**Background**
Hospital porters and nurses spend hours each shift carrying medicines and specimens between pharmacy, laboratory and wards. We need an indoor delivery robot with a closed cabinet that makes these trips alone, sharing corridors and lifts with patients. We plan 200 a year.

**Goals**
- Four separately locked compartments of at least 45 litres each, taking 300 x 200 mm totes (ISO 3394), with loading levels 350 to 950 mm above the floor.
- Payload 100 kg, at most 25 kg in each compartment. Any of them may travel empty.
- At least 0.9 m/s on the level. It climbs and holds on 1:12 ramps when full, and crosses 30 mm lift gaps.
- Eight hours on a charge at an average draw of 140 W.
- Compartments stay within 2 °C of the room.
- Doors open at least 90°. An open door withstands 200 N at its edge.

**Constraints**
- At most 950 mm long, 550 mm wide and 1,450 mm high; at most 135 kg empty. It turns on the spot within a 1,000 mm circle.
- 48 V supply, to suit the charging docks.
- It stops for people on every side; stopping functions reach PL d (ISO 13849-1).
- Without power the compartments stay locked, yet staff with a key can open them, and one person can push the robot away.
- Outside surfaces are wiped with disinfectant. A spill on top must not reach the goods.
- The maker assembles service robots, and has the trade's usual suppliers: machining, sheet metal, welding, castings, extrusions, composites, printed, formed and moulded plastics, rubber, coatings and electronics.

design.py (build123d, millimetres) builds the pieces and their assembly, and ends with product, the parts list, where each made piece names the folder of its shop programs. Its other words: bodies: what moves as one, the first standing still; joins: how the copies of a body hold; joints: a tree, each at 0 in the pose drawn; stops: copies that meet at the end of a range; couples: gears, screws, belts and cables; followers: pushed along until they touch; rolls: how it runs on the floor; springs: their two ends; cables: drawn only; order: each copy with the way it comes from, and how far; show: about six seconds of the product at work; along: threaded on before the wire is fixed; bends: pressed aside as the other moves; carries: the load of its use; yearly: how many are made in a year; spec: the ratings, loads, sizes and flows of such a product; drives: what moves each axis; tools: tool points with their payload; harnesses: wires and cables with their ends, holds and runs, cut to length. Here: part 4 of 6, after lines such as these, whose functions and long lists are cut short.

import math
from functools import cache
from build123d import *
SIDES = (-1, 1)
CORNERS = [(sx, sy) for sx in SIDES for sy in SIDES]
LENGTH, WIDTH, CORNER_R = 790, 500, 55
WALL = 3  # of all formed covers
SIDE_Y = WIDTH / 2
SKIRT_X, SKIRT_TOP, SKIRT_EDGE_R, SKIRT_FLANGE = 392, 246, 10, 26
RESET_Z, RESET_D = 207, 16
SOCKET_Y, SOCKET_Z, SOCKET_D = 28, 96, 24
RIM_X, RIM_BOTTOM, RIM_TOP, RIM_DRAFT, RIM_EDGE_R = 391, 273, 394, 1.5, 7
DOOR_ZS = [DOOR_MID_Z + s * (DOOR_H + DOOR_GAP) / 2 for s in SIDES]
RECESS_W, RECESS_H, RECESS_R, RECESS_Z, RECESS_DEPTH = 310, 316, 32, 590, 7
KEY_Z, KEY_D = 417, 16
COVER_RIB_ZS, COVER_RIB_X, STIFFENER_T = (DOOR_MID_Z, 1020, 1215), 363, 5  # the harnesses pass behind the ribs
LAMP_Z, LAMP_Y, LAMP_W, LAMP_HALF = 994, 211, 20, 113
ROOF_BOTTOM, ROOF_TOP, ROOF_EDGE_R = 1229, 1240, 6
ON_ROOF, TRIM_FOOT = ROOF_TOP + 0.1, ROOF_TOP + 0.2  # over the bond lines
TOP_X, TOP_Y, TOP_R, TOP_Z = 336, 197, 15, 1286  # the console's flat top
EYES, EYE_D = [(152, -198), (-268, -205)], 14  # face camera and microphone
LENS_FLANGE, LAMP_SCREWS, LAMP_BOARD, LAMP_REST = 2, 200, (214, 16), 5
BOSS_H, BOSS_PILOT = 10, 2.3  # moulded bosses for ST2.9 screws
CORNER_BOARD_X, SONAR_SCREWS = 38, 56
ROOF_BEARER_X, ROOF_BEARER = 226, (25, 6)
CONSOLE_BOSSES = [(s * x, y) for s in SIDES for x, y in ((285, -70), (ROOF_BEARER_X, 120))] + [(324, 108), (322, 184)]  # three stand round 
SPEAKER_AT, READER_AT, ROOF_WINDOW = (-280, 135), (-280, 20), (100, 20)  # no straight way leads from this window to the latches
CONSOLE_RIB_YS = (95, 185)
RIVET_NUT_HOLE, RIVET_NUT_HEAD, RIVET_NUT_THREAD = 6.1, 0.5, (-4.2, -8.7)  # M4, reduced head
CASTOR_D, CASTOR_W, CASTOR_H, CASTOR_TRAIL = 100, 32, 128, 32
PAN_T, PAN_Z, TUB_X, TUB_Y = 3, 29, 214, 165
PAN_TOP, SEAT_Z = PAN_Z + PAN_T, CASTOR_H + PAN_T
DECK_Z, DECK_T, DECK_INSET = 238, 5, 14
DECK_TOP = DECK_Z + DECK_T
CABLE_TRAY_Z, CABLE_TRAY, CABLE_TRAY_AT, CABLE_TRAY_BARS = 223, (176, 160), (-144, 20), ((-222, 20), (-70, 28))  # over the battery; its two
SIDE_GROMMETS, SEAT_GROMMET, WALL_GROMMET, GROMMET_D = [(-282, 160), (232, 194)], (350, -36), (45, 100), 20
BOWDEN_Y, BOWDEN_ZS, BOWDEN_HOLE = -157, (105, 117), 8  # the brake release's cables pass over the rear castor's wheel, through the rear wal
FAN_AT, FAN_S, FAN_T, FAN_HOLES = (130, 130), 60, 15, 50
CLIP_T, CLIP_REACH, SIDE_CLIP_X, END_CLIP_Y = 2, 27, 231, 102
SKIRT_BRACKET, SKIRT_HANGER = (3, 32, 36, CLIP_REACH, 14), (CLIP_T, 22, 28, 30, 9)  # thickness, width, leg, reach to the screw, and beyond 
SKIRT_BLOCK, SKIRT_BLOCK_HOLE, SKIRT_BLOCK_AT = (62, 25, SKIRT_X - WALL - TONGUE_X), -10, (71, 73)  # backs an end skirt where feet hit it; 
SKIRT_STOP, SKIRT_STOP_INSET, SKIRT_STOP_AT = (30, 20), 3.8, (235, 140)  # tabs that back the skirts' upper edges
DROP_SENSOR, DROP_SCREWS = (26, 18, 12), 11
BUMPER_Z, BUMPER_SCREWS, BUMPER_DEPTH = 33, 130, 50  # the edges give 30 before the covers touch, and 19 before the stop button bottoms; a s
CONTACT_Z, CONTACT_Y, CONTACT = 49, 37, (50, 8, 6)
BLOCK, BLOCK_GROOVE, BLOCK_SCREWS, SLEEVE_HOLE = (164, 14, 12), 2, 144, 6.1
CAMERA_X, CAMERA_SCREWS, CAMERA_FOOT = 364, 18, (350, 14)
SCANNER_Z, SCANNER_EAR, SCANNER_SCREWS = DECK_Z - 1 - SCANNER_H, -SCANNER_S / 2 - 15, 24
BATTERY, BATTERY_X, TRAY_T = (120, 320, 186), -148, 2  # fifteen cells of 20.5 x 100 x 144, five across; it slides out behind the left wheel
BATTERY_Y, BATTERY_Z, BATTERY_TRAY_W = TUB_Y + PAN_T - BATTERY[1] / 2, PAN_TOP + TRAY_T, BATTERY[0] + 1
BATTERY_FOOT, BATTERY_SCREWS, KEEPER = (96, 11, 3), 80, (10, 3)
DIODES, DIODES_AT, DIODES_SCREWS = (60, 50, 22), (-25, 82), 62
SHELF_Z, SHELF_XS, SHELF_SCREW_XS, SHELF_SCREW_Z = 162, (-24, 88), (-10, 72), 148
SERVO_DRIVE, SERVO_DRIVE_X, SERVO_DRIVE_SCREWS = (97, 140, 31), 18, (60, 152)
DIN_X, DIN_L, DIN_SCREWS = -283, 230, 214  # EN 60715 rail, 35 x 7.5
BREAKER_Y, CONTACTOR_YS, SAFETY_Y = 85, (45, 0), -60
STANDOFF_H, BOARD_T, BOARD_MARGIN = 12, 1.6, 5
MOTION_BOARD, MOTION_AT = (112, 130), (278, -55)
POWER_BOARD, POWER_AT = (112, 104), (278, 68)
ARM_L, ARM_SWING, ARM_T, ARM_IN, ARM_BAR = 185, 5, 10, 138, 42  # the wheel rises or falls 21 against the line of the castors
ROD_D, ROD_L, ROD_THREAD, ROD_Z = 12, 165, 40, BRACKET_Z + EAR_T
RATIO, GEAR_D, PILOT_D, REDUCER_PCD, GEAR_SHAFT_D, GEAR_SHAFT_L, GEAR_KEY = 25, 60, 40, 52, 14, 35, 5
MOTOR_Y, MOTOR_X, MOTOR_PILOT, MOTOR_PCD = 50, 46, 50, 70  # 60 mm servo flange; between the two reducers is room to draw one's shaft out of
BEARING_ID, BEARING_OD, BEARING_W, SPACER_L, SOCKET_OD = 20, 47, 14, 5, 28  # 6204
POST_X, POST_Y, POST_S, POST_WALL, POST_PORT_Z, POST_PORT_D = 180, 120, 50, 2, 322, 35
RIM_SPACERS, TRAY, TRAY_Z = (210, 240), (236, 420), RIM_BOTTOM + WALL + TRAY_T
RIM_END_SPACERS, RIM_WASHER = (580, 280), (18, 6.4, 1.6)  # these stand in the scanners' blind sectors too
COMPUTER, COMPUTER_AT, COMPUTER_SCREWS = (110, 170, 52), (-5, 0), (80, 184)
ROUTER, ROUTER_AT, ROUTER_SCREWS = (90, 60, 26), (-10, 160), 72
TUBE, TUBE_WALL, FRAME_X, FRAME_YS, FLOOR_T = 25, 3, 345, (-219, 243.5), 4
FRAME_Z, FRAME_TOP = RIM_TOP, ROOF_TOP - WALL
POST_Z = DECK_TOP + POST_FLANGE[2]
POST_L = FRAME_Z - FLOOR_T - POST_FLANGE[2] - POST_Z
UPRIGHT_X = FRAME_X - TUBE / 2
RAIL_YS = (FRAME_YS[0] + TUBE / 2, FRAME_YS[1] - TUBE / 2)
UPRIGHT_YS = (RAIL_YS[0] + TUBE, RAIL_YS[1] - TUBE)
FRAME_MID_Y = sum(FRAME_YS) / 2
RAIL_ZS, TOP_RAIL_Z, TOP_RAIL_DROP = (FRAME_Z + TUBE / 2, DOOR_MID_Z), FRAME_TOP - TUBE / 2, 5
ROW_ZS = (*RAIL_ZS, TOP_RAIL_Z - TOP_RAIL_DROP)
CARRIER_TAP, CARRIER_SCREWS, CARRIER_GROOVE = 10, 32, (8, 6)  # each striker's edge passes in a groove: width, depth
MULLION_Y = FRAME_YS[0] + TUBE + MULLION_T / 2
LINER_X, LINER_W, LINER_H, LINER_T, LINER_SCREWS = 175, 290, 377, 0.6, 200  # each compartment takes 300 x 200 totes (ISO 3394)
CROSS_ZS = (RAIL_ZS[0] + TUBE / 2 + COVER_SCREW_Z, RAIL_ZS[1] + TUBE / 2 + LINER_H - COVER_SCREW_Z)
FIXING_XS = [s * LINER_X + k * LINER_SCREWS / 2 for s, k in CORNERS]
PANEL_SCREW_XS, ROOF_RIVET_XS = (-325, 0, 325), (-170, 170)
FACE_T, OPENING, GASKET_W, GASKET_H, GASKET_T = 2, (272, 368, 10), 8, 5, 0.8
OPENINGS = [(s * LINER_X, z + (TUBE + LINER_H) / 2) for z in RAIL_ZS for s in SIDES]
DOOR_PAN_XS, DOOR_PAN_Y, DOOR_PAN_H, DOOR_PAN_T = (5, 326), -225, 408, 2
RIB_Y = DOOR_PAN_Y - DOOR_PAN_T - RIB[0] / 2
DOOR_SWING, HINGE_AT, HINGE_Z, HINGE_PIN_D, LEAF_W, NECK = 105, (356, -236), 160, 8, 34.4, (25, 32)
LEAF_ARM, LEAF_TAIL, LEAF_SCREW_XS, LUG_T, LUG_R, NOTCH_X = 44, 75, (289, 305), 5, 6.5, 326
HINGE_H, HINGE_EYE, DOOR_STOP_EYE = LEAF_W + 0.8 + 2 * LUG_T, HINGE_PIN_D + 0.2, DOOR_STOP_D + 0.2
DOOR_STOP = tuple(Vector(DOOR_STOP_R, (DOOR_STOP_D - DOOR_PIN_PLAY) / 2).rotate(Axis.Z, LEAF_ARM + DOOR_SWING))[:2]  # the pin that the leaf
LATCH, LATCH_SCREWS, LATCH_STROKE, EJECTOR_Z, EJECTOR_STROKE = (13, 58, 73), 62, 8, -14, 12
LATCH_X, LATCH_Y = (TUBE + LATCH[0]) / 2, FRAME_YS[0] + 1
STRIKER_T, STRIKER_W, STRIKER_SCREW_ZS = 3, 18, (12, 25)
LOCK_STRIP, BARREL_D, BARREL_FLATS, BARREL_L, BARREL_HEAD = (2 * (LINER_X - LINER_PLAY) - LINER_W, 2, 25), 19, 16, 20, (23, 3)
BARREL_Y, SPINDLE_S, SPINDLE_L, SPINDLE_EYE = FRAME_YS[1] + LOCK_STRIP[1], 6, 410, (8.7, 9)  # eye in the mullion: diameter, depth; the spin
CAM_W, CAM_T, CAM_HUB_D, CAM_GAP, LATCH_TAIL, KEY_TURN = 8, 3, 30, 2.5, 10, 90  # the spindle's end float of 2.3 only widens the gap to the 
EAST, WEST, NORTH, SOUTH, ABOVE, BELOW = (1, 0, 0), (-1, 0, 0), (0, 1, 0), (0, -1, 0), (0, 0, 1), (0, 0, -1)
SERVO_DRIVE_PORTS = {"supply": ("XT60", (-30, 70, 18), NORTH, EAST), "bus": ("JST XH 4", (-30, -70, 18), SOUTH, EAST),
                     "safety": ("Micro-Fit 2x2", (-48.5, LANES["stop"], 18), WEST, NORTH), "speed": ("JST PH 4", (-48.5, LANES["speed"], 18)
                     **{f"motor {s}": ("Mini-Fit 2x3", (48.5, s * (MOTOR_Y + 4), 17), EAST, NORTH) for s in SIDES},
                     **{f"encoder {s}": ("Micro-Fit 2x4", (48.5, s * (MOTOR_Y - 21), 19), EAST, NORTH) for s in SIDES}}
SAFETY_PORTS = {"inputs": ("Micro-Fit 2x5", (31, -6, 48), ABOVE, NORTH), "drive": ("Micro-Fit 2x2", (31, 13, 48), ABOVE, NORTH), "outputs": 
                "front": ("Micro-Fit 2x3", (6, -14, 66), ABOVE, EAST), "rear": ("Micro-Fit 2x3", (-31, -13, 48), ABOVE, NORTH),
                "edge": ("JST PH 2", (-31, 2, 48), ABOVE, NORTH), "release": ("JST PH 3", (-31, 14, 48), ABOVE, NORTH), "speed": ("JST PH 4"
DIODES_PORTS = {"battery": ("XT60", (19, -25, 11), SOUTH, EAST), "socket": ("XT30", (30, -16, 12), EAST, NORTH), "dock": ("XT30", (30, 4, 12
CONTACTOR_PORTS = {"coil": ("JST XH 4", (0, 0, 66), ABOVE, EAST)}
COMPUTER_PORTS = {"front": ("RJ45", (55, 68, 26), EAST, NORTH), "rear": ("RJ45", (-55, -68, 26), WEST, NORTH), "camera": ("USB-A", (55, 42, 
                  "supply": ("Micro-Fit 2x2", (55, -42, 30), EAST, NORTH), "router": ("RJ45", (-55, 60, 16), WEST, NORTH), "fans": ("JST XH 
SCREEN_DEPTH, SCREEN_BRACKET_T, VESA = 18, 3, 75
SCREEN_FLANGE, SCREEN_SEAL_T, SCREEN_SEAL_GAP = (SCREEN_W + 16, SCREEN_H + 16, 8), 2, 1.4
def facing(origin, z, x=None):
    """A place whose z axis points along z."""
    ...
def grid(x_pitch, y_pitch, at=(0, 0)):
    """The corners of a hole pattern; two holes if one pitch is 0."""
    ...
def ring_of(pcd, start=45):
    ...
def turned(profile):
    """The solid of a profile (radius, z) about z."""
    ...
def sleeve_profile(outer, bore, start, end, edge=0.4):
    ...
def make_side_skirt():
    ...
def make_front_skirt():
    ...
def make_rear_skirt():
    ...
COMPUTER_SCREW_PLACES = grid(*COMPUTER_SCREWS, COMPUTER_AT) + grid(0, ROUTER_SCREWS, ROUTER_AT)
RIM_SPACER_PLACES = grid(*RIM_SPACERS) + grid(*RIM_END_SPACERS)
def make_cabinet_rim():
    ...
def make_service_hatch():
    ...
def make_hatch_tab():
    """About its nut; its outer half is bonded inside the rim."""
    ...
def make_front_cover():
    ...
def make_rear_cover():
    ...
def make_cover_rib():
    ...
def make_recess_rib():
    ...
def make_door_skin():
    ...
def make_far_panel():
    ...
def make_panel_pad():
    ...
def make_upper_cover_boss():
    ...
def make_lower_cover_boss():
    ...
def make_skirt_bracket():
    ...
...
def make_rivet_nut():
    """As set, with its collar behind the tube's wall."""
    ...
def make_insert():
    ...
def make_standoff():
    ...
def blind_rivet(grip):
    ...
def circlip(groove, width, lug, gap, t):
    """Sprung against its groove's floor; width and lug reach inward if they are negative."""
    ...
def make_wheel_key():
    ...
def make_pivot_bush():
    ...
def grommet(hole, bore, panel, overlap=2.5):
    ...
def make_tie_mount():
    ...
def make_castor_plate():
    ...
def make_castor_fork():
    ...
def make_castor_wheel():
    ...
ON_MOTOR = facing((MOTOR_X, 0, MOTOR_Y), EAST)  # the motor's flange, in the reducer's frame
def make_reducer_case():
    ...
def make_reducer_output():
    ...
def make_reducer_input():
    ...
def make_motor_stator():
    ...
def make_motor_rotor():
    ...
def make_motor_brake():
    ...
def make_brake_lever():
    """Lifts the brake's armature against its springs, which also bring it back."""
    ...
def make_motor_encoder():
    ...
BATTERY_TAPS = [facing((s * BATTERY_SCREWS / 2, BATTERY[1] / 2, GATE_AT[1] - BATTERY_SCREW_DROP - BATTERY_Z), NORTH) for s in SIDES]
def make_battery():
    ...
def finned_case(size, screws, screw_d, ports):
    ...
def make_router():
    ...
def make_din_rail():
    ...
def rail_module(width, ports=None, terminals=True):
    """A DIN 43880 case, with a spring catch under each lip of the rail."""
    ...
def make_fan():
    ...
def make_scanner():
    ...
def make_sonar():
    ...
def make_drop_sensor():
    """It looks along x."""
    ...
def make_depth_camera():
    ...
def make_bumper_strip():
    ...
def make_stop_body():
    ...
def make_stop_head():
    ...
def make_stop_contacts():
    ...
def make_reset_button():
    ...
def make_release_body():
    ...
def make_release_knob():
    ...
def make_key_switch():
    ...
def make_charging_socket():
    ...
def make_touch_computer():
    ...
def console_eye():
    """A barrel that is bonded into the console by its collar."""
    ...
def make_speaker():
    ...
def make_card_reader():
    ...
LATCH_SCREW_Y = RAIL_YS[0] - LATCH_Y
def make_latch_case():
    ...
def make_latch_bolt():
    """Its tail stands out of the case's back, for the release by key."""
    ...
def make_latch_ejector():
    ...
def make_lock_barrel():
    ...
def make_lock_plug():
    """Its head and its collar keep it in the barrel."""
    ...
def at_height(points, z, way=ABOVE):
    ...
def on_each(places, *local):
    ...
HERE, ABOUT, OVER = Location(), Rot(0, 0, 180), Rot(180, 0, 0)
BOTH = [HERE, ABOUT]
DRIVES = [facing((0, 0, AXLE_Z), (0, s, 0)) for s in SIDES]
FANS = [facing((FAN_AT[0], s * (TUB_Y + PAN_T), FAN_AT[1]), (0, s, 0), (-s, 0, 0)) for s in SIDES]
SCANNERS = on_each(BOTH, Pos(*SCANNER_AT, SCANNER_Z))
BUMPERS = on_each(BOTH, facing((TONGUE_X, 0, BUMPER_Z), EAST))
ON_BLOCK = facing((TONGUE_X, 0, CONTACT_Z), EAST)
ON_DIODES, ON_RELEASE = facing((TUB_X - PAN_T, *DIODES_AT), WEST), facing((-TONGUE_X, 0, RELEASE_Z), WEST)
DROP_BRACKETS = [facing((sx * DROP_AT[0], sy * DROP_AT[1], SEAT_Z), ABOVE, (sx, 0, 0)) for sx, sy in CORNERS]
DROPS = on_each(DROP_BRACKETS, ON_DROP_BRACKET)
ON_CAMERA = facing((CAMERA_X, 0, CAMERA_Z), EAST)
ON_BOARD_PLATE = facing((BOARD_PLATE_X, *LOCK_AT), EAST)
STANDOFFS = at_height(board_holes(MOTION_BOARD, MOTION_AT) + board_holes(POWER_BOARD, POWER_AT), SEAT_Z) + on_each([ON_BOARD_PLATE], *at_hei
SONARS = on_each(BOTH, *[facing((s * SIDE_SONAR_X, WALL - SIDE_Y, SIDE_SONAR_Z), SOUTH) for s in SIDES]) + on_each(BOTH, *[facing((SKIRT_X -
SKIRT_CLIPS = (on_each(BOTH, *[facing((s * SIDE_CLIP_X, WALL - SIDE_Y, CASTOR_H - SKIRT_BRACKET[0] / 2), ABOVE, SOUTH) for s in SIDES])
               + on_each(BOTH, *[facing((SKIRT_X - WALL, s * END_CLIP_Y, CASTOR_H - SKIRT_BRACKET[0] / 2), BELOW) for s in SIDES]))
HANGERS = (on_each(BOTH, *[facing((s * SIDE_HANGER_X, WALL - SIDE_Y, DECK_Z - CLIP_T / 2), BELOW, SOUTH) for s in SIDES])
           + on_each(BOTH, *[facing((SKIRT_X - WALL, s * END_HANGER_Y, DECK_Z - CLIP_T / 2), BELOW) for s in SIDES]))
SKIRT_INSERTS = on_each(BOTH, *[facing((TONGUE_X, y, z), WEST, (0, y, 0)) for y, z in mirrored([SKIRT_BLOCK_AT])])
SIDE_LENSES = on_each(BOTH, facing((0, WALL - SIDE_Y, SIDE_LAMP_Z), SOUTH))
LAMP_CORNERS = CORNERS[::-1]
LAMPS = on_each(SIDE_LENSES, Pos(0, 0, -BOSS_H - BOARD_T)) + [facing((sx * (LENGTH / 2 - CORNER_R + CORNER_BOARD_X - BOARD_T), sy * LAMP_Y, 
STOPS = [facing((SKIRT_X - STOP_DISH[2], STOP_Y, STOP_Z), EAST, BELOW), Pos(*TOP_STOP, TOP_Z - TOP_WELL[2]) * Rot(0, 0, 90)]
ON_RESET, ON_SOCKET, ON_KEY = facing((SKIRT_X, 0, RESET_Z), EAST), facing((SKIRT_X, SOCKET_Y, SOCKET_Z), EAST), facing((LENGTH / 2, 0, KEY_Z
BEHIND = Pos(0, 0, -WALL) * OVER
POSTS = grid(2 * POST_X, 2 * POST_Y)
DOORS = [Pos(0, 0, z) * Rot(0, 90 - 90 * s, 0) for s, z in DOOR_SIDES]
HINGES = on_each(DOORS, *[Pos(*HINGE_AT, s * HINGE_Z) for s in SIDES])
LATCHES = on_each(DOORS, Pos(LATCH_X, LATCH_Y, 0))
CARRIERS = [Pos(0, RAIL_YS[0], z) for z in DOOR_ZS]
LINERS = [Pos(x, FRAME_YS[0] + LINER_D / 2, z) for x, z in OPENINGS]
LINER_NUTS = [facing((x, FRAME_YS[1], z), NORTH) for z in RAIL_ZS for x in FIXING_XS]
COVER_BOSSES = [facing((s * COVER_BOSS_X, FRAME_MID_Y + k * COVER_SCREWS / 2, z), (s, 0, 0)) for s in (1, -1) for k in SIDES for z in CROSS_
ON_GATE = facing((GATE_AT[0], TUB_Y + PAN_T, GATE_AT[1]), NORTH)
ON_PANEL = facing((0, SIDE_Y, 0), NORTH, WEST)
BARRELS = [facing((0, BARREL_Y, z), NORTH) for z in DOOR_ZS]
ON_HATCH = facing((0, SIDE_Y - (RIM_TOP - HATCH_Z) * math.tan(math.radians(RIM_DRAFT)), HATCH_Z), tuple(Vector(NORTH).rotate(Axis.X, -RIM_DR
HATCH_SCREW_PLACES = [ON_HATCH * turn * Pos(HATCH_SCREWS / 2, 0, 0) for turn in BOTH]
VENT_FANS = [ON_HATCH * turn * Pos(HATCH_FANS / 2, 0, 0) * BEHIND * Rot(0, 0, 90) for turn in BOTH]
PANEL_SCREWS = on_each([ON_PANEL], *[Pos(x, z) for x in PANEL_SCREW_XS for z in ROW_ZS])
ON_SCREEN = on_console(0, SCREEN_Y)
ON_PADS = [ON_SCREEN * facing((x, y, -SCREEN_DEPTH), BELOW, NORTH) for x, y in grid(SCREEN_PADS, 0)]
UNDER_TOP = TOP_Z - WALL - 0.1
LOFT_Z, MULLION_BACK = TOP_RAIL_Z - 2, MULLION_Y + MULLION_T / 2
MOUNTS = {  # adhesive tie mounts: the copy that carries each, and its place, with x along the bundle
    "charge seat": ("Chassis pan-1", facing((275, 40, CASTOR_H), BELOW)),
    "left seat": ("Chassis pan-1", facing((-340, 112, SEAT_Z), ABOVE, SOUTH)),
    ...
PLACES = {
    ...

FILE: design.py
    "Servo drive": [Pos(SERVO_DRIVE_X, 0, SHELF_Z)],
    "Drive screw": at_height(grid(*SERVO_DRIVE_SCREWS, (SERVO_DRIVE_X, 0)), SHELF_Z + 2),
    "Rail screw": at_height(grid(0, DIN_SCREWS, (DIN_X, 0)), SEAT_Z + 1),
    "Main breaker": [Pos(DIN_X, BREAKER_Y, SEAT_Z)],
    "Contactor": [Pos(DIN_X, y, SEAT_Z) for y in CONTACTOR_YS],
    "Safety controller": [Pos(DIN_X, SAFETY_Y, SEAT_Z)],
    "Fan": FANS + VENT_FANS,
    "Fan screw": on_each(FANS, *at_height(grid(FAN_HOLES, FAN_HOLES), FAN_T)),
    "Vent screw": on_each(VENT_FANS, *at_height(grid(FAN_HOLES, FAN_HOLES), -WALL, BELOW)),
    "Vent nut": on_each(VENT_FANS, *at_height(grid(FAN_HOLES, FAN_HOLES), FAN_T)),
    "Belly screw": at_height(BELLY_SCREW_PLACES, PAN_Z - TRAY_T, BELOW),
    "Standoff": STANDOFFS,
    "Board screw": on_each(STANDOFFS, Pos(0, 0, STANDOFF_H + BOARD_T)),
    "Drop bracket": DROP_BRACKETS,
    "Drop sensor": DROPS,
    "Drop sensor screw": on_each(DROPS, *at_height(grid(0, DROP_SCREWS), DROP_SENSOR[2])),
    "Drop bracket screw": at_height(DROP_SCREW_PLACES, SEAT_Z + CLIP_T),
    "Depth camera": [ON_CAMERA],
    "Camera screw": on_each([ON_CAMERA], *at_height(grid(0, CAMERA_SCREWS), -TRAY_T, BELOW)) + at_height(CAMERA_FOOT_SCREWS, SEAT_Z + TRAY_T),
    "Bumper strip": BUMPERS,
    "Bumper screw": on_each(BUMPERS, *at_height(grid(BUMPER_SCREWS, 0), -PAN_T, BELOW)),
    "Charging contact": on_each([ON_BLOCK], *at_height(grid(2 * CONTACT_Y, 0), BLOCK[2] - BLOCK_GROOVE)),
    "Contact sleeve": on_each([ON_BLOCK], *at_height(grid(2 * CONTACT_Y, 0), 0)),
    "Contact screw": on_each([ON_BLOCK], *at_height(grid(2 * CONTACT_Y, 0), 0, BELOW)),
    "Block screw": on_each([ON_BLOCK], *at_height(grid(BLOCK_SCREWS, 0), -PAN_T, BELOW)),
    "Charge diodes": [ON_DIODES],
    "Diode screw": on_each([ON_DIODES], *at_height(grid(0, DIODES_SCREWS), 2)),
    "Skirt stop": on_each(BOTH, *[facing((s * SKIRT_STOP_AT[0], SKIRT_STOP_INSET - SIDE_Y, DECK_Z), ABOVE, SOUTH) for s in SIDES],
                          *[Pos(SKIRT_X - SKIRT_STOP_INSET, s * SKIRT_STOP_AT[1], DECK_Z) for s in SIDES]),
    "Deck screw": at_height(DECK_SCREW_PLACES, DECK_Z - PAN_T, BELOW),
    "Scanner": SCANNERS,
    "Scanner bracket": SCANNERS,
    "Scanner screw": on_each(SCANNERS, *at_height(grid(0, SCANNER_SCREWS), -TRAY_T, BELOW)),
    "Scanner bracket screw": on_each(SCANNERS, *at_height(grid(0, SCANNER_SCREWS, (SCANNER_EAR, 0)), DECK_Z - SCANNER_Z - TRAY_T, BELOW)),
    "Side skirt": BOTH,
    "Skirt bracket": SKIRT_CLIPS,
    "Skirt screw": at_height([tuple((clip * Pos(-CLIP_REACH, 0, 0)).position)[:2] for clip in SKIRT_CLIPS], CASTOR_H - SKIRT_BRACKET[0], BELOW),
    "Skirt hanger": HANGERS,
    "Hanger screw": on_each(HANGERS, Pos(-SKIRT_HANGER[3], 0, CLIP_T / 2)),
    "Skirt block": on_each(SKIRT_INSERTS, Pos(-SKIRT_BLOCK_HOLE, 0, 0)),
    "Skirt insert": SKIRT_INSERTS,
    "Skirt block screw": on_each(SKIRT_INSERTS, Pos(0, 0, PAN_T)),
    "Sonar bezel": SONARS,
    "Sonar": SONARS,
    "Sonar screw": on_each(SONARS, *at_height(grid(SONAR_SCREWS, 0), -BOSS_H - 2, BELOW)),
    "Side lens": SIDE_LENSES,
    "Corner lens": [facing((sx * (LENGTH / 2 - CORNER_R), sy * (SIDE_Y - CORNER_R), LAMP_Z), (0, 0, sx * sy), (sx, 0, 0)) for sx, sy in LAMP_CORNERS],
    "Lamp board": LAMPS,
    "Lamp screw": on_each(LAMPS, *at_height(grid(LAMP_SCREWS, 0), 0, BELOW)),
    "Stop button": STOPS,
    "Stop button nut": on_each(STOPS, BEHIND),
    "Stop button contacts": STOPS,
    "Switch nut": on_each([ON_RESET, ON_KEY, ON_RELEASE], BEHIND),
    "Post": [facing((x, y, POST_Z + POST_L / 2), EAST, ABOVE) for x, y in POSTS],
    "Post flange": on_each(at_height(POSTS, 0), Pos(0, 0, DECK_TOP), Pos(0, 0, POST_Z + POST_L)),
    "Post grommet": [facing((POST_X + sx * POST_S / 2, sy * POST_Y, POST_PORT_Z), (sx, 0, 0)) for sx, sy in CORNERS[:3]] + [facing((POST_S / 2 - POST_X, -POST_Y, POST_PORT_Z), EAST)],
    "Post screw": at_height(POST_SCREW_PLACES, DECK_Z, BELOW) + at_height(POST_SCREW_PLACES, FRAME_Z),
    "Rim spacer": at_height(RIM_SPACER_PLACES, DECK_TOP),
    "Rim washer": at_height(grid(*RIM_END_SPACERS), RIM_BOTTOM + WALL),
    "Rim screw": at_height(grid(*RIM_END_SPACERS), RIM_BOTTOM + WALL + RIM_WASHER[2]),
    "Hatch tab": on_each(HATCH_SCREW_PLACES, Pos(0, 0, -WALL)),
    "Hatch screw": HATCH_SCREW_PLACES,
    "Tray screw": at_height(grid(*RIM_SPACERS), TRAY_Z),
    "Computer": [Pos(*COMPUTER_AT, TRAY_Z)],
    "Router": [Pos(*ROUTER_AT, TRAY_Z)],
    "Computer screw": at_height(COMPUTER_SCREW_PLACES, TRAY_Z + 2),
    "Rail": [Pos(0, RAIL_YS[0], z) for z in RAIL_ZS],
    "Far rail": [Pos(0, RAIL_YS[1], z) for z in RAIL_ZS],
    "Roof bearer": [facing((s * ROOF_BEARER_X, FRAME_MID_Y, FRAME_TOP - ROOF_BEARER[1] / 2), ABOVE, NORTH) for s in SIDES],
    "Rivet nut": LINER_NUTS + on_each(PANEL_SCREWS, Pos(0, 0, FRAME_YS[1] - SIDE_Y)),
    "Upright": [facing((s * UPRIGHT_X, y, UPRIGHT_Z), (s, 0, 0), ABOVE) for y in UPRIGHT_YS for s in (1, -1)],
    "Cross tube": [facing((s * UPRIGHT_X, FRAME_MID_Y, z), ABOVE, (0, s, 0)) for s in (1, -1) for z in CROSS_ZS],
    "Bearer": [facing((s * POST_X, FRAME_MID_Y, z), ABOVE, NORTH) for z in RAIL_ZS for s in SIDES],
    "Face rivet": [facing((x, FRAME_YS[0] - FACE_T, z), SOUTH) for x in FIXING_XS for z in ROW_ZS],
    "Door gasket": [facing((x, FRAME_YS[0] - FACE_T, z), SOUTH) for x, z in OPENINGS],
    "Tie mount": [place for _, place in MOUNTS.values()],
    "Liner shell": [place * turn for place, turn in zip(LINERS, (ABOUT, HERE, ABOUT * OVER, OVER))],
    "Rear liner back": LINERS[::2],
    "Front liner back": LINERS[1::2],
    "Liner screw": on_each(LINER_NUTS, Pos(0, 0, RIVET_NUT_HEAD + LINER_T)),
    "Door skin": DOORS,
    "Door pan": DOORS,
    "Door rib": on_each(DOORS, *[Pos(0, RIB_Y, s * HINGE_Z) for s in SIDES]),
    "Hinge leaf": HINGES,
    "Leaf screw": on_each(DOORS, *[facing((x, DOOR_PAN_Y, s * HINGE_Z), NORTH) for s in SIDES for x in LEAF_SCREW_XS]),
    "Hinge lug": [Pos(0, 0, s * (HINGE_H - LUG_T) / 2) * hinge for hinge in HINGES for s in SIDES],
    "Hinge pin": [Pos(hinge.position) * Pos(0, 0, HINGE_H / 2) for hinge in HINGES],
    "Door stop pin": [Pos((hinge * Pos(*DOOR_STOP)).position) * Pos(0, 0, HINGE_H / 2) for hinge in HINGES],
    "Striker": LATCHES,
    "Striker screw": on_each(DOORS, *[facing((LATCH_X, DOOR_PAN_Y + STRIKER_T, z), NORTH) for z in STRIKER_SCREW_ZS]),
    "Latch carrier": CARRIERS,
    "Carrier screw": on_each(CARRIERS, *[facing((0, -TUBE / 2, s * CARRIER_SCREWS / 2), SOUTH) for s in SIDES]),
    "Latch case": LATCHES,
    "Latch bolt": LATCHES,
    "Latch ejector": on_each(LATCHES, facing((0, 0, EJECTOR_Z), NORTH)),
    "Latch screw": on_each(LATCHES, *[facing((LATCH[0] / 2, LATCH_SCREW_Y, s * LATCH_SCREWS / 2), EAST) for s in SIDES]),
    "Release spindle": [facing((0, MULLION_BACK - SPINDLE_EYE[1], z), NORTH) for z in DOOR_ZS],
    "Release cam": [facing((0, LATCH_Y + LATCH[1] + CAM_GAP, z), SOUTH) for z in DOOR_ZS],
    "Lock barrel": BARRELS,
    "Lock plug": BARRELS,
    "Lock nut": on_each(BARRELS, Pos(0, 0, -LOCK_STRIP[1]) * OVER),
    "Cover rib": on_each(BOTH, *[Pos(0, 0, z) for z in COVER_RIB_ZS]),
    "Recess rib": on_each(BOTH, Pos(0, 0, RECESS_Z)),
    "Lower cover boss": COVER_BOSSES[::2],
    "Upper cover boss": COVER_BOSSES[1::2],
    "Cover insert": on_each(COVER_BOSSES, OVER),
    "Cover screw": on_each(COVER_BOSSES, Pos(0, 0, -TUBE_WALL - LINER_T) * OVER),
    "Panel pad": on_each(PANEL_SCREWS, BEHIND),
    "Panel screw": PANEL_SCREWS,
    "Roof rivet": at_height([(x, y) for x in ROOF_RIVET_XS for y in RAIL_YS], ROOF_TOP),
    "Console boss": at_height(CONSOLE_BOSSES, TOP_Z - WALL, BELOW),
    "Console rib": [facing((0, y, ON_ROOF), SOUTH) for y in CONSOLE_RIB_YS],
    "Console insert": at_height(CONSOLE_BOSSES, TOP_Z - WALL),
    "Console screw": at_height(CONSOLE_BOSSES, TOP_Z),
    "Screen pad": ON_PADS,
    "Screen insert": on_each(ON_PADS, *at_height(SCREEN_PAD_INSERTS, 0)),
    "Screen bracket screw": on_each(ON_PADS, *at_height(SCREEN_PAD_INSERTS, SCREEN_BRACKET_T)),
    "Touch computer": [ON_SCREEN],
    "Screen screw": on_each([ON_SCREEN], *at_height(grid(VESA, VESA), -SCREEN_DEPTH - SCREEN_BRACKET_T, BELOW)),
}


def copies(places, piece):
    return [place * piece for place in places]


if __name__ == "__main__":
    assembly = Compound(children=[
        HERE * make_chassis_pan(),  # Chassis pan-1
        HERE * make_right_side_plate(),  # Right side plate-1
        HERE * make_left_side_plate(),  # Left side plate-1
        Pos(0, 0, PAN_TOP) * make_floor_bar(),  # Floor bar-1
        Pos(0, 0, CABLE_TRAY_Z) * make_cable_tray(),  # Cable tray-1
        Pos(BATTERY_X, 0, PAN_TOP) * make_battery_tray(),  # Battery tray-1
        Pos(BATTERY_X, BATTERY_Y - (BATTERY[1] + KEEPER[0]) / 2 - 1.5, BATTERY_Z + BATTERY_FOOT[2] + 0.5) * make_battery_keeper(),  # Battery keeper-1
        *copies(PLACES["Nose web"], make_nose_web()),  # Nose web
        *copies(PLACES["Ballast plate"], make_ballast_plate()),  # Ballast plate
        *copies(PLACES["Clinch nut M3"], clinch_nut(3)),  # Clinch nut M3
        *copies(PLACES["Clinch nut M4"], clinch_nut(4)),  # Clinch nut M4
        *copies(PLACES["Clinch nut M6"], clinch_nut(6)),  # Clinch nut M6
        *copies(PLACES["Grommet"], grommet(GROMMET_D, 15, PAN_T)),  # Grommet
        *copies(PLACES["Bowden grommet"], grommet(BOWDEN_HOLE, 4.5, PAN_T, 0.8)),  # Bowden grommet
        *copies(PLACES["Castor plate"], make_castor_plate()),  # Castor plate
        *copies(PLACES["Castor fork"], make_castor_fork()),  # Castor fork
        *copies(PLACES["Castor wheel"], make_castor_wheel()),  # Castor wheel
        *copies(PLACES["Castor bolt"], castor_bolt(16)),  # Castor bolt
        *copies(PLACES["Castor nut"], make_castor_nut()),  # Castor nut
        *copies(PLACES["Castor platform"], make_castor_platform()),  # Castor platform
        *copies(PLACES["Platform bolt"], castor_bolt(12)),  # Platform bolt
        *copies(PLACES["Bracket dowel"], make_dowel()),  # Bracket dowel
        *copies(PLACES["Pivot bracket"], make_pivot_bracket()),  # Pivot bracket
        *copies(PLACES["Bracket screw"], button_screw(6, 20)),  # Bracket screw
        DRIVES[0] * Pos(0, 0, ARM_IN) * make_right_swing_arm(),  # Right swing arm-1
        DRIVES[1] * Pos(0, 0, ARM_IN) * make_left_swing_arm(),  # Left swing arm-1
        *copies(PLACES["Pivot tube"], make_pivot_tube()),  # Pivot tube
        *copies(PLACES["Spring lug"], make_spring_lug()),  # Spring lug
        *copies(PLACES["Pivot bush"], make_pivot_bush()),  # Pivot bush
        *copies(PLACES["Pivot pin"], make_pivot_pin()),  # Pivot pin
        *copies(PLACES["Pin circlip"], circlip(PIN_GROOVE[0], 2, 3.7, 3.3, 1)),  # Pin circlip
        *copies(PLACES["Guide rod"], make_guide_rod()),  # Guide rod
        *copies(PLACES["Rod screw"], button_screw(8, 25)),  # Rod screw
        *copies(PLACES["Travel stop"], make_travel_stop()),  # Travel stop
        *copies(PLACES["Suspension spring"], make_suspension_spring()),  # Suspension spring
        *copies(PLACES["Spring cap"], make_spring_cap()),  # Spring cap
        *copies(PLACES["Spring nut"], hexagon(18, 6, ROD_D)),  # Spring nut
        *copies(PLACES["Reducer case"], make_reducer_case()),  # Reducer case
        *copies(PLACES["Reducer output"], make_reducer_output()),  # Reducer output
        *copies(PLACES["Reducer input"], make_reducer_input()),  # Reducer input

        *copies(PLACES["Reducer screw"], cap_screw(5, 12)),  # Reducer screw
        *copies(PLACES["Motor stator"], make_motor_stator()),  # Motor stator
        *copies(PLACES["Motor rotor"], make_motor_rotor()),  # Motor rotor
        *copies(PLACES["Motor brake"], make_motor_brake()),  # Motor brake
        *copies(PLACES["Brake lever"], make_brake_lever()),  # Brake lever
        *copies(PLACES["Motor encoder"], make_motor_encoder()),  # Motor encoder
        *copies(PLACES["Motor screw"], cap_screw(4, 16)),  # Motor screw
        Pos(0, 0, PAN_Z) * make_belly_plate(),  # Belly plate-1
        *copies(PLACES["Belly screw"], button_screw(4, 8)),  # Belly screw
        *copies(PLACES["Bearing housing"], make_bearing_housing()),  # Bearing housing
        *copies(PLACES["Housing screw"], cap_screw(6, 16)),  # Housing screw
        *copies(PLACES["Bearing outer ring"], turned(sleeve_profile(BEARING_OD, 29.2, 0, BEARING_W, 0.3))),  # Bearing outer ring
        *copies(PLACES["Bearing inner ring"], plain_tube(28.6, BEARING_ID, BEARING_W)),  # Bearing inner ring
        *copies(PLACES["Bearing spacer"], make_bearing_spacer()),  # Bearing spacer
        *copies(PLACES["Bore circlip"], circlip(HOUSING_GROOVE[0], -4, -6.4, 7.3, 1.75)),  # Bore circlip
        *copies(PLACES["Wheel shaft"], make_wheel_shaft()),  # Wheel shaft
        *copies(PLACES["Wheel key"], make_wheel_key()),  # Wheel key
        *copies(PLACES["Wheel hub"], make_wheel_hub()),  # Wheel hub
        *copies(PLACES["Tyre"], make_tyre()),  # Tyre
        *copies(PLACES["Wheel washer"], plain_tube(24, 8.4, 2)),  # Wheel washer
        *copies(PLACES["Wheel screw"], button_screw(8, 16)),  # Wheel screw
        *copies(PLACES["Battery"], make_battery()),  # Battery
        *copies(PLACES["Battery screw"], button_screw(6, 12)),  # Battery screw
        ON_GATE * make_battery_gate(),  # Battery gate-1
        *copies(PLACES["Gate screw"], button_screw(6, 10)),  # Gate screw
        Pos(0, 0, SHELF_Z) * make_drive_shelf(),  # Drive shelf-1
        *copies(PLACES["Shelf screw"], button_screw(4, 8)),  # Shelf screw
        *copies(PLACES["Servo drive"], finned_case(SERVO_DRIVE, SERVO_DRIVE_SCREWS, 4, SERVO_DRIVE_PORTS)),  # Servo drive
        *copies(PLACES["Drive screw"], button_screw(4, 6)),  # Drive screw
        Pos(DIN_X, 0, SEAT_Z) * make_din_rail(),  # DIN rail-1
        *copies(PLACES["Rail screw"], button_screw(4, 6)),  # Rail screw
        *copies(PLACES["Main breaker"], rail_module(18)),  # Main breaker
        *copies(PLACES["Contactor"], rail_module(36, CONTACTOR_PORTS)),  # Contactor
        *copies(PLACES["Safety controller"], rail_module(67.5, SAFETY_PORTS, False)),  # Safety controller
        *copies(PLACES["Fan"], make_fan()),  # Fan
        *copies(PLACES["Fan screw"], button_screw(3, 20)),  # Fan screw
        *copies(PLACES["Vent screw"], button_screw(3, 25)),  # Vent screw
        *copies(PLACES["Vent nut"], hexagon(5.5, 2.4, 3)),  # Vent nut
        *copies(PLACES["Standoff"], make_standoff()),  # Standoff
        Pos(*MOTION_AT, SEAT_Z + STANDOFF_H) * make_motion_board(),  # Motion board-1
        Pos(*POWER_AT, SEAT_Z + STANDOFF_H) * make_power_board(),  # Power board-1
        ON_BOARD_PLATE * Pos(0, 0, STANDOFF_H) * make_lock_board(),  # Lock board-1
        *copies(PLACES["Board screw"], button_screw(3, 6)),  # Board screw
        *copies(PLACES["Drop bracket"], make_drop_bracket()),  # Drop bracket
        *copies(PLACES["Drop sensor"], make_drop_sensor()),  # Drop sensor
        *copies(PLACES["Drop sensor screw"], button_screw(3, 16)),  # Drop sensor screw
        *copies(PLACES["Drop bracket screw"], button_screw(3, 5)),  # Drop bracket screw
        *copies(PLACES["Depth camera"], make_depth_camera()),  # Depth camera
        Pos(CAMERA_X, 0, SEAT_Z) * make_camera_bracket(),  # Camera bracket-1
        *copies(PLACES["Camera screw"], button_screw(3, 6)),  # Camera screw
        *copies(PLACES["Bumper strip"], make_bumper_strip()),  # Bumper strip
        *copies(PLACES["Bumper screw"], button_screw(4, 8)),  # Bumper screw
        ON_BLOCK * make_contact_block(),  # Contact block-1
        *copies(PLACES["Charging contact"], make_charging_contact()),  # Charging contact
        *copies(PLACES["Contact sleeve"], plain_tube(6, 4.2, BLOCK[2] - BLOCK_GROOVE)),  # Contact sleeve
        *copies(PLACES["Contact screw"], button_screw(4, 16)),  # Contact screw
        *copies(PLACES["Block screw"], button_screw(4, 12)),  # Block screw
        *copies(PLACES["Charge diodes"], finned_case(DIODES, (0, DIODES_SCREWS), 3, DIODES_PORTS)),  # Charge diodes
        *copies(PLACES["Diode screw"], button_screw(3, 6)),  # Diode screw
        ON_RELEASE * make_release_body(),  # Brake release-1
        ON_RELEASE * make_release_knob(),  # Brake release knob-1
        Pos(0, 0, DECK_Z) * make_deck(),  # Deck-1
        *copies(PLACES["Skirt stop"], make_skirt_stop()),  # Skirt stop
        *copies(PLACES["Deck screw"], button_screw(6, 12)),  # Deck screw
        *copies(PLACES["Scanner"], make_scanner()),  # Scanner
        *copies(PLACES["Scanner bracket"], make_scanner_bracket()),  # Scanner bracket
        *copies(PLACES["Scanner screw"], button_screw(4, 8)),  # Scanner screw
        *copies(PLACES["Scanner bracket screw"], button_screw(3, 6)),  # Scanner bracket screw
        *copies(PLACES["Side skirt"], make_side_skirt()),  # Side skirt
        HERE * make_front_skirt(),  # Front skirt-1
        ABOUT * make_rear_skirt(),  # Rear skirt-1
        *copies(PLACES["Skirt bracket"], make_skirt_bracket()),  # Skirt bracket
        *copies(PLACES["Skirt screw"], button_screw(4, 10)),  # Skirt screw
        *copies(PLACES["Skirt hanger"], make_skirt_hanger()),  # Skirt hanger
        *copies(PLACES["Hanger screw"], button_screw(4, 10)),  # Hanger screw
        *copies(PLACES["Skirt block"], make_skirt_block()),  # Skirt block
        *copies(PLACES["Skirt insert"], make_insert()),  # Skirt insert
        *copies(PLACES["Skirt block screw"], button_screw(4, 10)),  # Skirt block screw
        *copies(PLACES["Sonar bezel"], make_sonar_bezel()),  # Sonar bezel
        *copies(PLACES["Sonar"], make_sonar()),  # Sonar
        *copies(PLACES["Sonar screw"], tapping_screw()),  # Sonar screw
        *copies(PLACES["Side lens"], make_side_lens()),  # Side lens
        *copies(PLACES["Corner lens"], make_corner_lens()),  # Corner lens
        *copies(PLACES["Lamp board"], make_lamp_board()),  # Lamp board
        *copies(PLACES["Lamp screw"], tapping_screw()),  # Lamp screw
        *copies(PLACES["Stop button"], make_stop_body()),  # Stop button
        *copies(STOPS, make_stop_head()),  # Stop button head
        *copies(PLACES["Stop button nut"], plain_tube(29, 22, 6)),  # Stop button nut
        *copies(PLACES["Stop button contacts"], make_stop_contacts()),  # Stop button contacts
        ON_RESET * make_reset_button(),  # Reset button-1
        ON_KEY * make_key_switch(),  # Key switch-1
        *copies(PLACES["Switch nut"], hexagon(19, 3, RESET_D)),  # Switch nut
        ON_SOCKET * make_charging_socket(),  # Charging socket-1
        ON_SOCKET * BEHIND * hexagon(29, 5, SOCKET_D),  # Socket nut-1
        *copies(PLACES["Post"], make_post()),  # Post
        *copies(PLACES["Post flange"], make_post_flange()),  # Post flange
        *copies(PLACES["Post grommet"], grommet(POST_PORT_D, 28, POST_WALL)),  # Post grommet
        *copies(PLACES["Post screw"], button_screw(8, 14)),  # Post screw
        HERE * make_cabinet_rim(),  # Cabinet rim-1
        *copies(PLACES["Rim spacer"], plain_tube(12, 6.4, RIM_BOTTOM - DECK_TOP)),  # Rim spacer
        *copies(PLACES["Rim washer"], plain_tube(*RIM_WASHER)),  # Rim washer
        *copies(PLACES["Rim screw"], cap_screw(6, 45)),  # Rim screw
        ON_HATCH * make_service_hatch(),  # Service hatch-1
        *copies(PLACES["Hatch tab"], make_hatch_tab()),  # Hatch tab
        *copies(PLACES["Hatch screw"], countersunk_screw(4, 10)),  # Hatch screw
        Pos(0, 0, TRAY_Z) * make_electronics_tray(),  # Electronics tray-1
        *copies(PLACES["Tray screw"], cap_screw(6, 45)),  # Tray screw
        *copies(PLACES["Computer"], finned_case(COMPUTER, COMPUTER_SCREWS, 3, COMPUTER_PORTS)),  # Computer
        *copies(PLACES["Router"], make_router()),  # Router
        *copies(PLACES["Computer screw"], button_screw(3, 6)),  # Computer screw
        Pos(0, 0, FRAME_Z) * make_cabinet_floor(),  # Cabinet floor-1
        Pos(0, 0, FRAME_Z - FLOOR_T) * make_heat_shield(),  # Heat shield-1
        *copies(PLACES["Rail"], make_rail()),  # Rail
        *copies(PLACES["Far rail"], make_far_rail()),  # Far rail
        Pos(0, RAIL_YS[0], TOP_RAIL_Z) * make_top_rail(),  # Top rail-1
        Pos(0, RAIL_YS[1], TOP_RAIL_Z) * make_far_top_rail(),  # Far top rail-1
        *copies(PLACES["Upright"], make_upright()),  # Upright
        Pos(0, MULLION_Y, UPRIGHT_Z) * make_mullion(),  # Mullion-1
        *copies(PLACES["Cross tube"], make_cross_tube()),  # Cross tube
        *copies(PLACES["Bearer"], make_bearer()),  # Bearer
        *copies(PLACES["Roof bearer"], make_roof_bearer()),  # Roof bearer
        ON_BOARD_PLATE * make_board_plate(),  # Board plate-1
        facing((0, FRAME_YS[1], 0), NORTH, WEST) * make_lock_strip(),  # Lock strip-1
        *copies(PLACES["Hinge lug"], make_hinge_lug()),  # Hinge lug
        *copies(PLACES["Rivet nut"], make_rivet_nut()),  # Rivet nut
        Pos(0, FRAME_YS[0], 0) * make_face_plate(),  # Face plate-1
        *copies(PLACES["Face rivet"], blind_rivet(FACE_T + TUBE_WALL)),  # Face rivet
        *copies(PLACES["Door gasket"], make_door_gasket()),  # Door gasket
        *copies(PLACES["Tie mount"], make_tie_mount()),  # Tie mount
        *copies(PLACES["Liner shell"], make_liner_shell()),  # Liner shell
        *copies(PLACES["Rear liner back"], make_rear_liner_back()),  # Rear liner back
        *copies(PLACES["Front liner back"], make_front_liner_back()),  # Front liner back
        *copies(PLACES["Liner screw"], button_screw(4, 10)),  # Liner screw
        *copies(PLACES["Door skin"], make_door_skin()),  # Door skin
        *copies(PLACES["Door pan"], make_door_pan()),  # Door pan
        *copies(PLACES["Door rib"], make_door_rib()),  # Door rib
        *copies(PLACES["Hinge leaf"], make_hinge_leaf()),  # Hinge leaf
        *copies(PLACES["Leaf screw"], button_screw(4, 12)),  # Leaf screw
        *copies(PLACES["Hinge pin"], make_hinge_pin()),  # Hinge pin
        *copies(PLACES["Door stop pin"], make_door_stop_pin()),  # Door stop pin
        *copies(PLACES["Striker"], make_striker()),  # Striker
        *copies(PLACES["Striker screw"], button_screw(4, 8)),  # Striker screw
        *copies(PLACES["Latch case"], make_latch_case()),  # Latch case
        *copies(PLACES["Latch bolt"], make_latch_bolt()),  # Latch bolt
        *copies(PLACES["Latch ejector"], make_latch_ejector()),  # Latch ejector
        *copies(PLACES["Latch screw"], button_screw(4, 20)),  # Latch screw
        *copies(PLACES["Latch carrier"], make_latch_carrier()),  # Latch carrier
        *copies(PLACES["Carrier screw"], button_screw(6, 35)),  # Carrier screw
        *copies(PLACES["Release spindle"], make_release_spindle()),  # Release spindle
        *copies(PLACES["Release cam"], make_release_cam()),  # Release cam
        *copies(PLACES["Lock barrel"], make_lock_barrel()),  # Lock barrel
        *copies(PLACES["Lock plug"], make_lock_plug()),  # Lock plug
        *copies(PLACES["Lock nut"], hexagon(22, 3, BARREL_D)),  # Lock nut
        HERE * make_front_cover(),  # Front cover-1
        ABOUT * make_rear_cover(),  # Rear cover-1
        *copies(PLACES["Cover rib"], make_cover_rib()),  # Cover rib
        *copies(PLACES["Recess rib"], make_recess_rib()),  # Recess rib
        *copies(PLACES["Lower cover boss"], make_lower_cover_boss()),  # Lower cover boss
        *copies(PLACES["Upper cover boss"], make_upper_cover_boss()),  # Upper cover boss
        *copies(PLACES["Cover insert"], make_insert()),  # Cover insert
        *copies(PLACES["Cover screw"], button_screw(4, 12)),  # Cover screw
        ON_PANEL * make_far_panel(),  # Far panel-1
        *copies(PLACES["Panel pad"], make_panel_pad()),  # Panel pad
        *copies(PLACES["Panel screw"], countersunk_screw(4, 16)),  # Panel screw
        HERE * make_roof(),  # Roof-1
        *copies(PLACES["Roof rivet"], blind_rivet(WALL + TUBE_WALL)),  # Roof rivet
        HERE * make_front_trim(),  # Front trim-1
        HERE * make_rear_trim(),  # Rear trim-1
        HERE * make_console(),  # Console-1
        *copies(PLACES["Console boss"], make_console_boss()),  # Console boss
        *copies(PLACES["Console rib"], make_console_rib()),  # Console rib
        *copies(PLACES["Console insert"], make_insert()),  # Console insert
        *copies(PLACES["Console screw"], countersunk_screw(4, 10)),  # Console screw
        *copies(PLACES["Touch computer"], make_touch_computer()),  # Touch computer
        ON_SCREEN * Pos(0, 0, -WALL - SCREEN_SEAL_GAP) * make_screen_gasket(),  # Screen gasket-1
        ON_SCREEN * make_screen_bracket(),  # Screen bracket-1
        *copies(PLACES["Screen screw"], button_screw(4, 10)),  # Screen screw
        *copies(PLACES["Screen pad"], make_screen_pad()),  # Screen pad
        *copies(PLACES["Screen insert"], make_insert()),  # Screen insert
        *copies(PLACES["Screen bracket screw"], button_screw(4, 10)),  # Screen bracket screw
        on_console(*EYES[0]) * console_eye(),  # Face camera-1
        on_console(*EYES[1]) * console_eye(),  # Microphone-1
        Pos(*SPEAKER_AT, UNDER_TOP) * make_speaker(),  # Speaker-1
        Pos(*READER_AT, UNDER_TOP) * make_card_reader(),  # Card reader-1
    ])


# ---------------------------------------------------------------- the pieces
def made(name, material, finish, **more):
    return name, {"folder": name.lower().replace(" ", "_"), "material": material, "finish": finish, **more}


def standard(name, size, **more):
    return name, {"bought": size, **more}


def unit(name, sold_as, material, finish, grams, **more):
    return name, {"bought": sold_as, "material": material, "finish": finish, "grams": grams, **more}


def point(place, *local):
    return [round(v, 3) for v in (place * Pos(*local or (0, 0, 0))).position]


def way_of(place, local):
    return [round(v, 6) for v in (place * Pos(*local)).position - place.position]


def thread(d, pitch, start, end, male=False, place=HERE):
    return {"male": male, "d": d, "pitch": pitch, "from": point(place, 0, 0, start), "to": point(place, 0, 0, end)}


def tapped(mouths, d, depth):
    return [thread(d, {3: 0.5, 4: 0.7, 5: 0.8, 6: 1}[d], 0, -depth, place=mouth) for mouth in mouths]


WHITE, BLUE, LENS = "#eeeae8 paint", "#4a5c96 paint", "#20244c plastic"
CASTOR = "swivel castor with a 100 x 32 grey polyurethane wheel, 32 offset and a 100 x 85 plate, 150 kg"
REDUCER = "right-angle two-stage planetary reducer, size 60, 25:1, 40 N m, lip sealed"
MOTOR = "brushless servo motor 48 V 200 W, 0.64 N m at 3000 rpm, with 0.6 N m spring brake, hand release lever and PL d sine-cosine safety encoder"
STOP = "emergency stop button for a 22 mm hole, with 40 mm mushroom, twist release and 2 NC contacts, IP65"
LOCK = "solenoid cabinet latch 12 V 1 A, locked without power, with sprung ejector, 1.5 mm of overtravel, release tail, feedback switch and a 4-pin socket"
KEY_LOCK = "cam lock 19 x 20 with a socket for a 6 mm square spindle, quarter turn, keyed alike"
BRAKE_RELEASE = "turn-to-lock pull knob M16, 8 mm stroke, with two Bowden cables and a changeover switch"
RIVET = "dome-head blind rivet 4 x 10, aluminium"
# Screws between metal pieces are set with medium threadlocker; those that touch plastics have a nylon patch. The travel stops are 95 Shore A.
PIECES = dict([
    made("Chassis pan", "mild steel S235", "black paint"),
    made("Right side plate", "mild steel S235", "black paint"),
    made("Left side plate", "mild steel S235", "black paint"),
    made("Floor bar", "mild steel S235", "black paint"),
    made("Cable tray", "mild steel S235", "black paint"),
    made("Battery tray", "mild steel S235", "black paint"),
    made("Battery keeper", "mild steel S235", "black paint"),
    made("Nose web", "mild steel S235", "black paint"),
    made("Ballast plate", "mild steel S235", "black paint"),
    standard("Clinch nut M3", "CLINCH M3"),
    standard("Clinch nut M4", "CLINCH M4"),
    standard("Clinch nut M6", "CLINCH M6"),
    unit("Grommet", "rubber grommet for a 20 mm hole, 20 x 15, 3 mm panel", "rubber", "black rubber", 2.2, flexible=True),
    unit("Bowden grommet", "rubber grommet for an 8 mm hole, 8 x 4.5, 3 mm panel", "rubber", "black rubber", 0.4, flexible=True),
    unit("Castor plate", CASTOR, "zinc steel", "zinc steel", 295),
    unit("Castor fork", CASTOR, "zinc steel", "zinc steel", 304),
    unit("Castor wheel", CASTOR, "rubber", "#77797b plastic", 198),
    standard("Castor bolt", "ISO4017 M8x16"),
    standard("Castor nut", "ISO7040 M8"),
    made("Castor platform", "mild steel S235", "dark grey paint"),
    standard("Platform bolt", "ISO4017 M8x12"),
    standard("Bracket dowel", "ISO2338 5x10"),
    made("Pivot bracket", "structural steel S355", "zinc steel"),
    standard("Bracket screw", "ISO7380 M6x20"),
    made("Right swing arm", "structural steel S355", "dark grey paint"),
    made("Left swing arm", "structural steel S355", "dark grey paint"),
    made("Pivot tube", "mild steel S235", "dark grey paint"),
    made("Spring lug", "mild steel S235", "dark grey paint"),
    unit("Pivot bush", "flanged composite bush 16 x 18 x 17, flange 24", "mild steel strip with sintered bronze and PTFE lining", "tin-plated steel", 8.3),
    made("Pivot pin", "steel C45", "blackened steel"),
    unit("Pin circlip", "circlip DIN 471 for a 16 mm shaft", "spring steel", "blackened steel", 0.8, flexible=True),
    made("Guide rod", "steel C45", "blackened steel", threads=[thread(ROD_D, 1.75, ROD_L, ROD_L - ROD_THREAD, male=True)]),
    standard("Rod screw", "ISO7380 M8x25"),
    made("Travel stop", "TPU", "black rubber"),
    made("Suspension spring", "spring steel", "#c8a020 paint"),
    made("Spring cap", "aluminium 6061-T6", "aluminium"),
    standard("Spring nut", "ISO4035 M12"),
    unit("Reducer case", REDUCER, "steel", "#9a9da1 paint", 1300, threads=tapped(at_height(ring_of(REDUCER_PCD, 0), ARM_IN), 5, 10) + tapped(on_each([ON_MOTOR], *at_height(ring_of(MOTOR_PCD), 0)), 4, 10)),
    unit("Reducer output", REDUCER, "steel", "bright steel", 520),
    unit("Reducer input", REDUCER, "steel", "bright steel", 80),
    standard("Reducer screw", "ISO4762 M5x12"),
    unit("Motor stator", MOTOR, "steel", "black paint", 650),
    unit("Motor rotor", MOTOR, "steel", "bright steel", 300),
    unit("Motor brake", MOTOR, "steel", "dark grey paint", 380),
    unit("Brake lever", MOTOR, "steel", "zinc steel", 10),
    unit("Motor encoder", MOTOR, "pa6", "black plastic", 70),
    standard("Motor screw", "ISO4762 M4x16"),
    made("Belly plate", "mild steel S235", "black paint"),
    standard("Belly screw", "ISO7380 M4x8"),
    made("Bearing housing", "steel C45", "blackened steel"),
    standard("Housing screw", "ISO4762 M6x16"),
    standard("Bearing outer ring", "BEARING 6204"),
    standard("Bearing inner ring", "BEARING 6204"),
    made("Bearing spacer", "steel C45", "blackened steel"),
    unit("Bore circlip", "circlip DIN 472 for a 47 mm bore", "spring steel", "blackened steel", 6.5, flexible=True),
    made("Wheel shaft", "steel C45", "blackened steel"),
    unit("Wheel key", "feather key 6 x 6 x 20 with round ends, DIN 6885", "steel C45", "bright steel", 5.3),
    made("Wheel hub", "aluminium 6061-T6", "aluminium"),
    made("Tyre", "TPU", "#8d8f91 plastic"),
    unit("Wheel washer", "large or penny washer ISO7093 M8, 24 x 2, zinc steel", "mild steel", "zinc steel", 6.2),
    standard("Wheel screw", "ISO7380 M8x16"),
    unit("Battery", "LiFePO4 battery pack 48 V 30 Ah with BMS protection, thermistor, 30 A fuse, auxiliary output fused 5 A and switched charging port fused 12 A", "steel", "#28508c paint", 16000,
         threads=tapped(BATTERY_TAPS, 6, 10)),
    standard("Battery screw", "ISO7380 M6x12"),
    made("Battery gate", "mild steel S235", "zinc steel"),
    standard("Gate screw", "ISO7380 M6x10"),
    made("Drive shelf", "mild steel S235", "zinc steel"),
    standard("Shelf screw", "ISO7380 M4x8"),
    unit("Servo drive", "dual servo drive 48 V, 2 x 10 A, 20 A peak, CANopen, with soft start, braking resistor, and PL d safe motion: two-channel monitored stop ramp (SS1), "
         "safe torque off, safe brake control and safe speed monitor with two pulse-tested outputs", "aluminium", "black paint", 650),
    standard("Drive screw", "ISO7380 M4x6"),
    unit("DIN rail", "top-hat rail EN 60715 35 x 7.5, 230 long", "zinc steel", "zinc steel", 83),
    standard("Rail screw", "ISO7380 M4x6"),
    unit("Main breaker", "DC circuit breaker and isolator switch 60 V 20 A, clips on a DIN rail", "pa6", "light grey plastic", 120),
    unit("Contactor", "DC contactor 60 V 40 A with 24 V coil and mirror contact, clips on a DIN rail", "pa6", "grey plastic", 240),
    unit("Safety controller", "configurable safety controller 24 V: two stop channels, three OSSD pairs with discrepancy check, two 8.2 kohm edge inputs, monitored reset, delayed outputs, clips on a DIN rail",
         "pa6", "yellow plastic", 340),
    unit("Fan", "axial fan 60 x 60 x 15 with finger guard, 12 V, 1.6 W, 28 m3/h", "pbt", "black plastic", 41),
    standard("Fan screw", "ISO7380 M3x20"),
    standard("Vent screw", "ISO7380 M3x25"),
    standard("Vent nut", "ISO4032 M3"),
    unit("Standoff", "brass hexagon standoff M3 x 12 with a 6 mm stud", "brass", "brass", 2.7, threads=[thread(3, 0.5, 0, -6, male=True), thread(3, 0.5, STANDOFF_H, STANDOFF_H - 6)]),
    made("Motion board", "FR4", "green"),
    made("Power board", "FR4", "green"),
    made("Lock board", "FR4", "green"),
    standard("Board screw", "ISO7380 M3x6"),
    made("Drop bracket", "mild steel S235", "zinc steel"),
    unit("Drop sensor", "time-of-flight drop sensor with a 2 degree beam, 5 V 70 mA, RS-485", "abs", "black plastic", 6),
    standard("Drop sensor screw", "ISO7380 M3x16"),
    standard("Drop bracket screw", "ISO7380 M3x5"),
    unit("Depth camera", "time-of-flight depth camera, USB, 5 V 2 W", "aluminium", "black plastic", 45, threads=tapped(at_height(grid(0, CAMERA_SCREWS), 0, BELOW), 3, 5)),
    made("Camera bracket", "aluminium 5052-H32", "aluminium"),
    standard("Camera screw", "ISO7380 M3x6"),
    unit("Bumper strip", "safety edge switch 160 x 14 x 50 on an aluminium carrier, switching within 5 mm, with 30 mm of overtravel, 24 V, with 8.2 kohm end resistor", "aluminium", "black rubber", 60, threads=tapped(at_height(grid(BUMPER_SCREWS, 0), 0, BELOW), 4, 7)),
    standard("Bumper screw", "ISO7380 M4x8"),
    made("Contact block", "acetal (POM)", "black plastic"),
    made("Charging contact", "brass C360", "brass"),
    unit("Contact sleeve", "brass spacer sleeve 6 x 4.2 x 10", "brass", "brass", 1.2),
    standard("Contact screw", "ISO7380 M4x16"),
    standard("Block screw", "ISO7380 M4x12"),
    unit("Charge diodes", "ideal diode module, two inputs and one output, 80 V 15 A", "aluminium", "black paint", 90),
    standard("Diode screw", "ISO7380 M3x6"),
    unit("Brake release", BRAKE_RELEASE, "zinc", "black plastic", 50, threads=[thread(RESET_D, 1, 0, -15, male=True)]),
    unit("Brake release knob", BRAKE_RELEASE, "steel", "yellow plastic", 30),
    made("Deck", "aluminium 5052-H32", WHITE),
    made("Skirt stop", "aluminium 5052-H32", WHITE),
    standard("Deck screw", "ISO7380 M6x12"),
    unit("Scanner", "safety laser scanner, PL d, 270 degrees, two OSSD outputs, switched fields and Ethernet, 24 V 5 W", "aluminium", "black plastic", 500, threads=tapped(at_height(grid(0, SCANNER_SCREWS), 0, BELOW), 4, 8)),
    made("Scanner bracket", "mild steel S235", "zinc steel"),
    standard("Scanner screw", "ISO7380 M4x8"),
    standard("Scanner bracket screw", "ISO7380 M3x6"),
    made("Side skirt", "ABS", WHITE),
    made("Front skirt", "ABS", WHITE),
    made("Rear skirt", "ABS", WHITE),
    made("Skirt bracket", "mild steel S235", "zinc steel"),
    standard("Skirt screw", "ISO7380 M4x10"),
    made("Skirt hanger", "mild steel S235", "zinc steel"),
    standard("Hanger screw", "ISO7380 M4x10"),
    made("Skirt block", "ABS", "white plastic"),
    standard("Skirt insert", "INSERT M4x8"),
    standard("Skirt block screw", "ISO7380 M4x10"),
    made("Sonar bezel", "ABS", "black plastic"),
    unit("Sonar", "ultrasonic range sensor with two 14 mm transducers, 5 V 20 mA, RS-485", "abs", "dark grey plastic", 18),
    standard("Sonar screw", "TAPPING 2.9x9.5"),
    made("Side lens", "PC", LENS),
    made("Corner lens", "PC", LENS),
    made("Lamp board", "FR4", "white"),
    standard("Lamp screw", "TAPPING 2.9x9.5"),
    unit("Stop button", STOP, "pa6", "#e6d49a plastic", 14, threads=[thread(22, 1.5, -13, -0.5, male=True)]),
    unit("Stop button head", STOP, "pa6", "#cf5630 plastic", 14),
    unit("Stop button nut", STOP, "pa6", "grey plastic", 4, threads=[thread(22, 1.5, 0, 6)]),
    unit("Stop button contacts", STOP, "pa6", "grey plastic", 28),
    unit("Reset button", "flush momentary push button for a 16 mm hole, 1 NO, 3 A", "stainless steel 304", "stainless steel", 16, threads=[thread(RESET_D, 1, 0, -15, male=True)]),
    unit("Key switch", "key switch 16 mm, 2 positions, 1 NO, 1 A", "zinc", "#8c8486 paint", 25, threads=[thread(KEY_D, 1, 0, -15, male=True)]),
    unit("Switch nut", "panel nut M16 x 1", "brass", "nickel", 2.4, threads=[thread(RESET_D, 1, 0, 3)]),
    unit("Charging socket", "round panel socket M24, 2 poles, 60 V 15 A", "pa6", "black plastic", 22, inside="nickel", threads=[thread(SOCKET_D, 1.5, 0, -14, male=True)]),
    unit("Socket nut", "panel nut M24 x 1.5", "pa6", "black plastic", 2, threads=[thread(SOCKET_D, 1.5, 0, 5)]),
    made("Post", "mild steel S235", WHITE),
    made("Post flange", "mild steel S235", WHITE),
    unit("Post grommet", "rubber grommet for a 35 mm hole, 35 x 28, 2 mm panel", "rubber", "black rubber", 4, flexible=True),
    standard("Post screw", "ISO7380 M8x14"),
    made("Cabinet rim", "ABS", WHITE),
    unit("Rim spacer", "aluminium round spacer M6 x 30, plain, outside 12", "aluminium", "aluminium", 6.6),
    unit("Rim washer", "large or penny washer ISO7093 M6, 18 x 1.6, zinc steel", "mild steel", "zinc steel", 2.8),
    standard("Rim screw", "ISO4762 M6x45"),
    made("Service hatch", "ABS", WHITE),
    made("Hatch tab", "aluminium 5052-H32", "aluminium"),
    standard("Hatch screw", "ISO10642 M4x10", finish=WHITE),
    made("Electronics tray", "aluminium 5052-H32", "aluminium"),
    standard("Tray screw", "ISO4762 M6x45"),
    unit("Computer", "fanless industrial computer 24 V 35 W, three Ethernet ports, one with PoE, USB, CAN, 12 V output for cabinet fans", "aluminium", "#4a4e55 paint", 1300),
    unit("Router", "5G and Wi-Fi router with four aerials, powered over Ethernet, 6 W", "aluminium", "black paint", 300),
    standard("Computer screw", "ISO7380 M3x6"),
    made("Cabinet floor", "aluminium 5052-H32", "aluminium"),
    made("Heat shield", "foam", "grey rubber"),
    made("Rail", "aluminium 6063-T6", "aluminium"),
    made("Far rail", "aluminium 6063-T6", "aluminium"),
    made("Top rail", "aluminium 6063-T6", "aluminium"),
    made("Far top rail", "aluminium 6063-T6", "aluminium"),
    made("Upright", "aluminium 6063-T6", "aluminium"),
    made("Mullion", "aluminium 6063-T6", "aluminium"),
    made("Cross tube", "aluminium 6063-T6", "aluminium"),
    made("Bearer", "aluminium 6063-T6", "aluminium"),
    made("Roof bearer", "aluminium 6063-T6", "aluminium"),
    made("Board plate", "aluminium 5052-H32", "aluminium"),
    made("Lock strip", "aluminium 5052-H32", "aluminium"),
    made("Hinge lug", "aluminium 6061-T6", "aluminium"),
    unit("Rivet nut", "blind rivet nut M4, reduced head, sheet 0.5-3, steel", "zinc steel", "zinc steel", 1.1, set=True, threads=[thread(4, 0.7, *RIVET_NUT_THREAD)]),
    made("Face plate", "aluminium 5052-H32", WHITE),
    unit("Face rivet", RIVET, "aluminium", "aluminium", 0.8, set=True),
    made("Door gasket", "silicone", "grey rubber"),
    unit("Tie mount", "self-adhesive cable tie mount 19 x 19", "pa6", "white plastic", 1),
    made("Liner shell", "stainless steel 304", "stainless steel"),
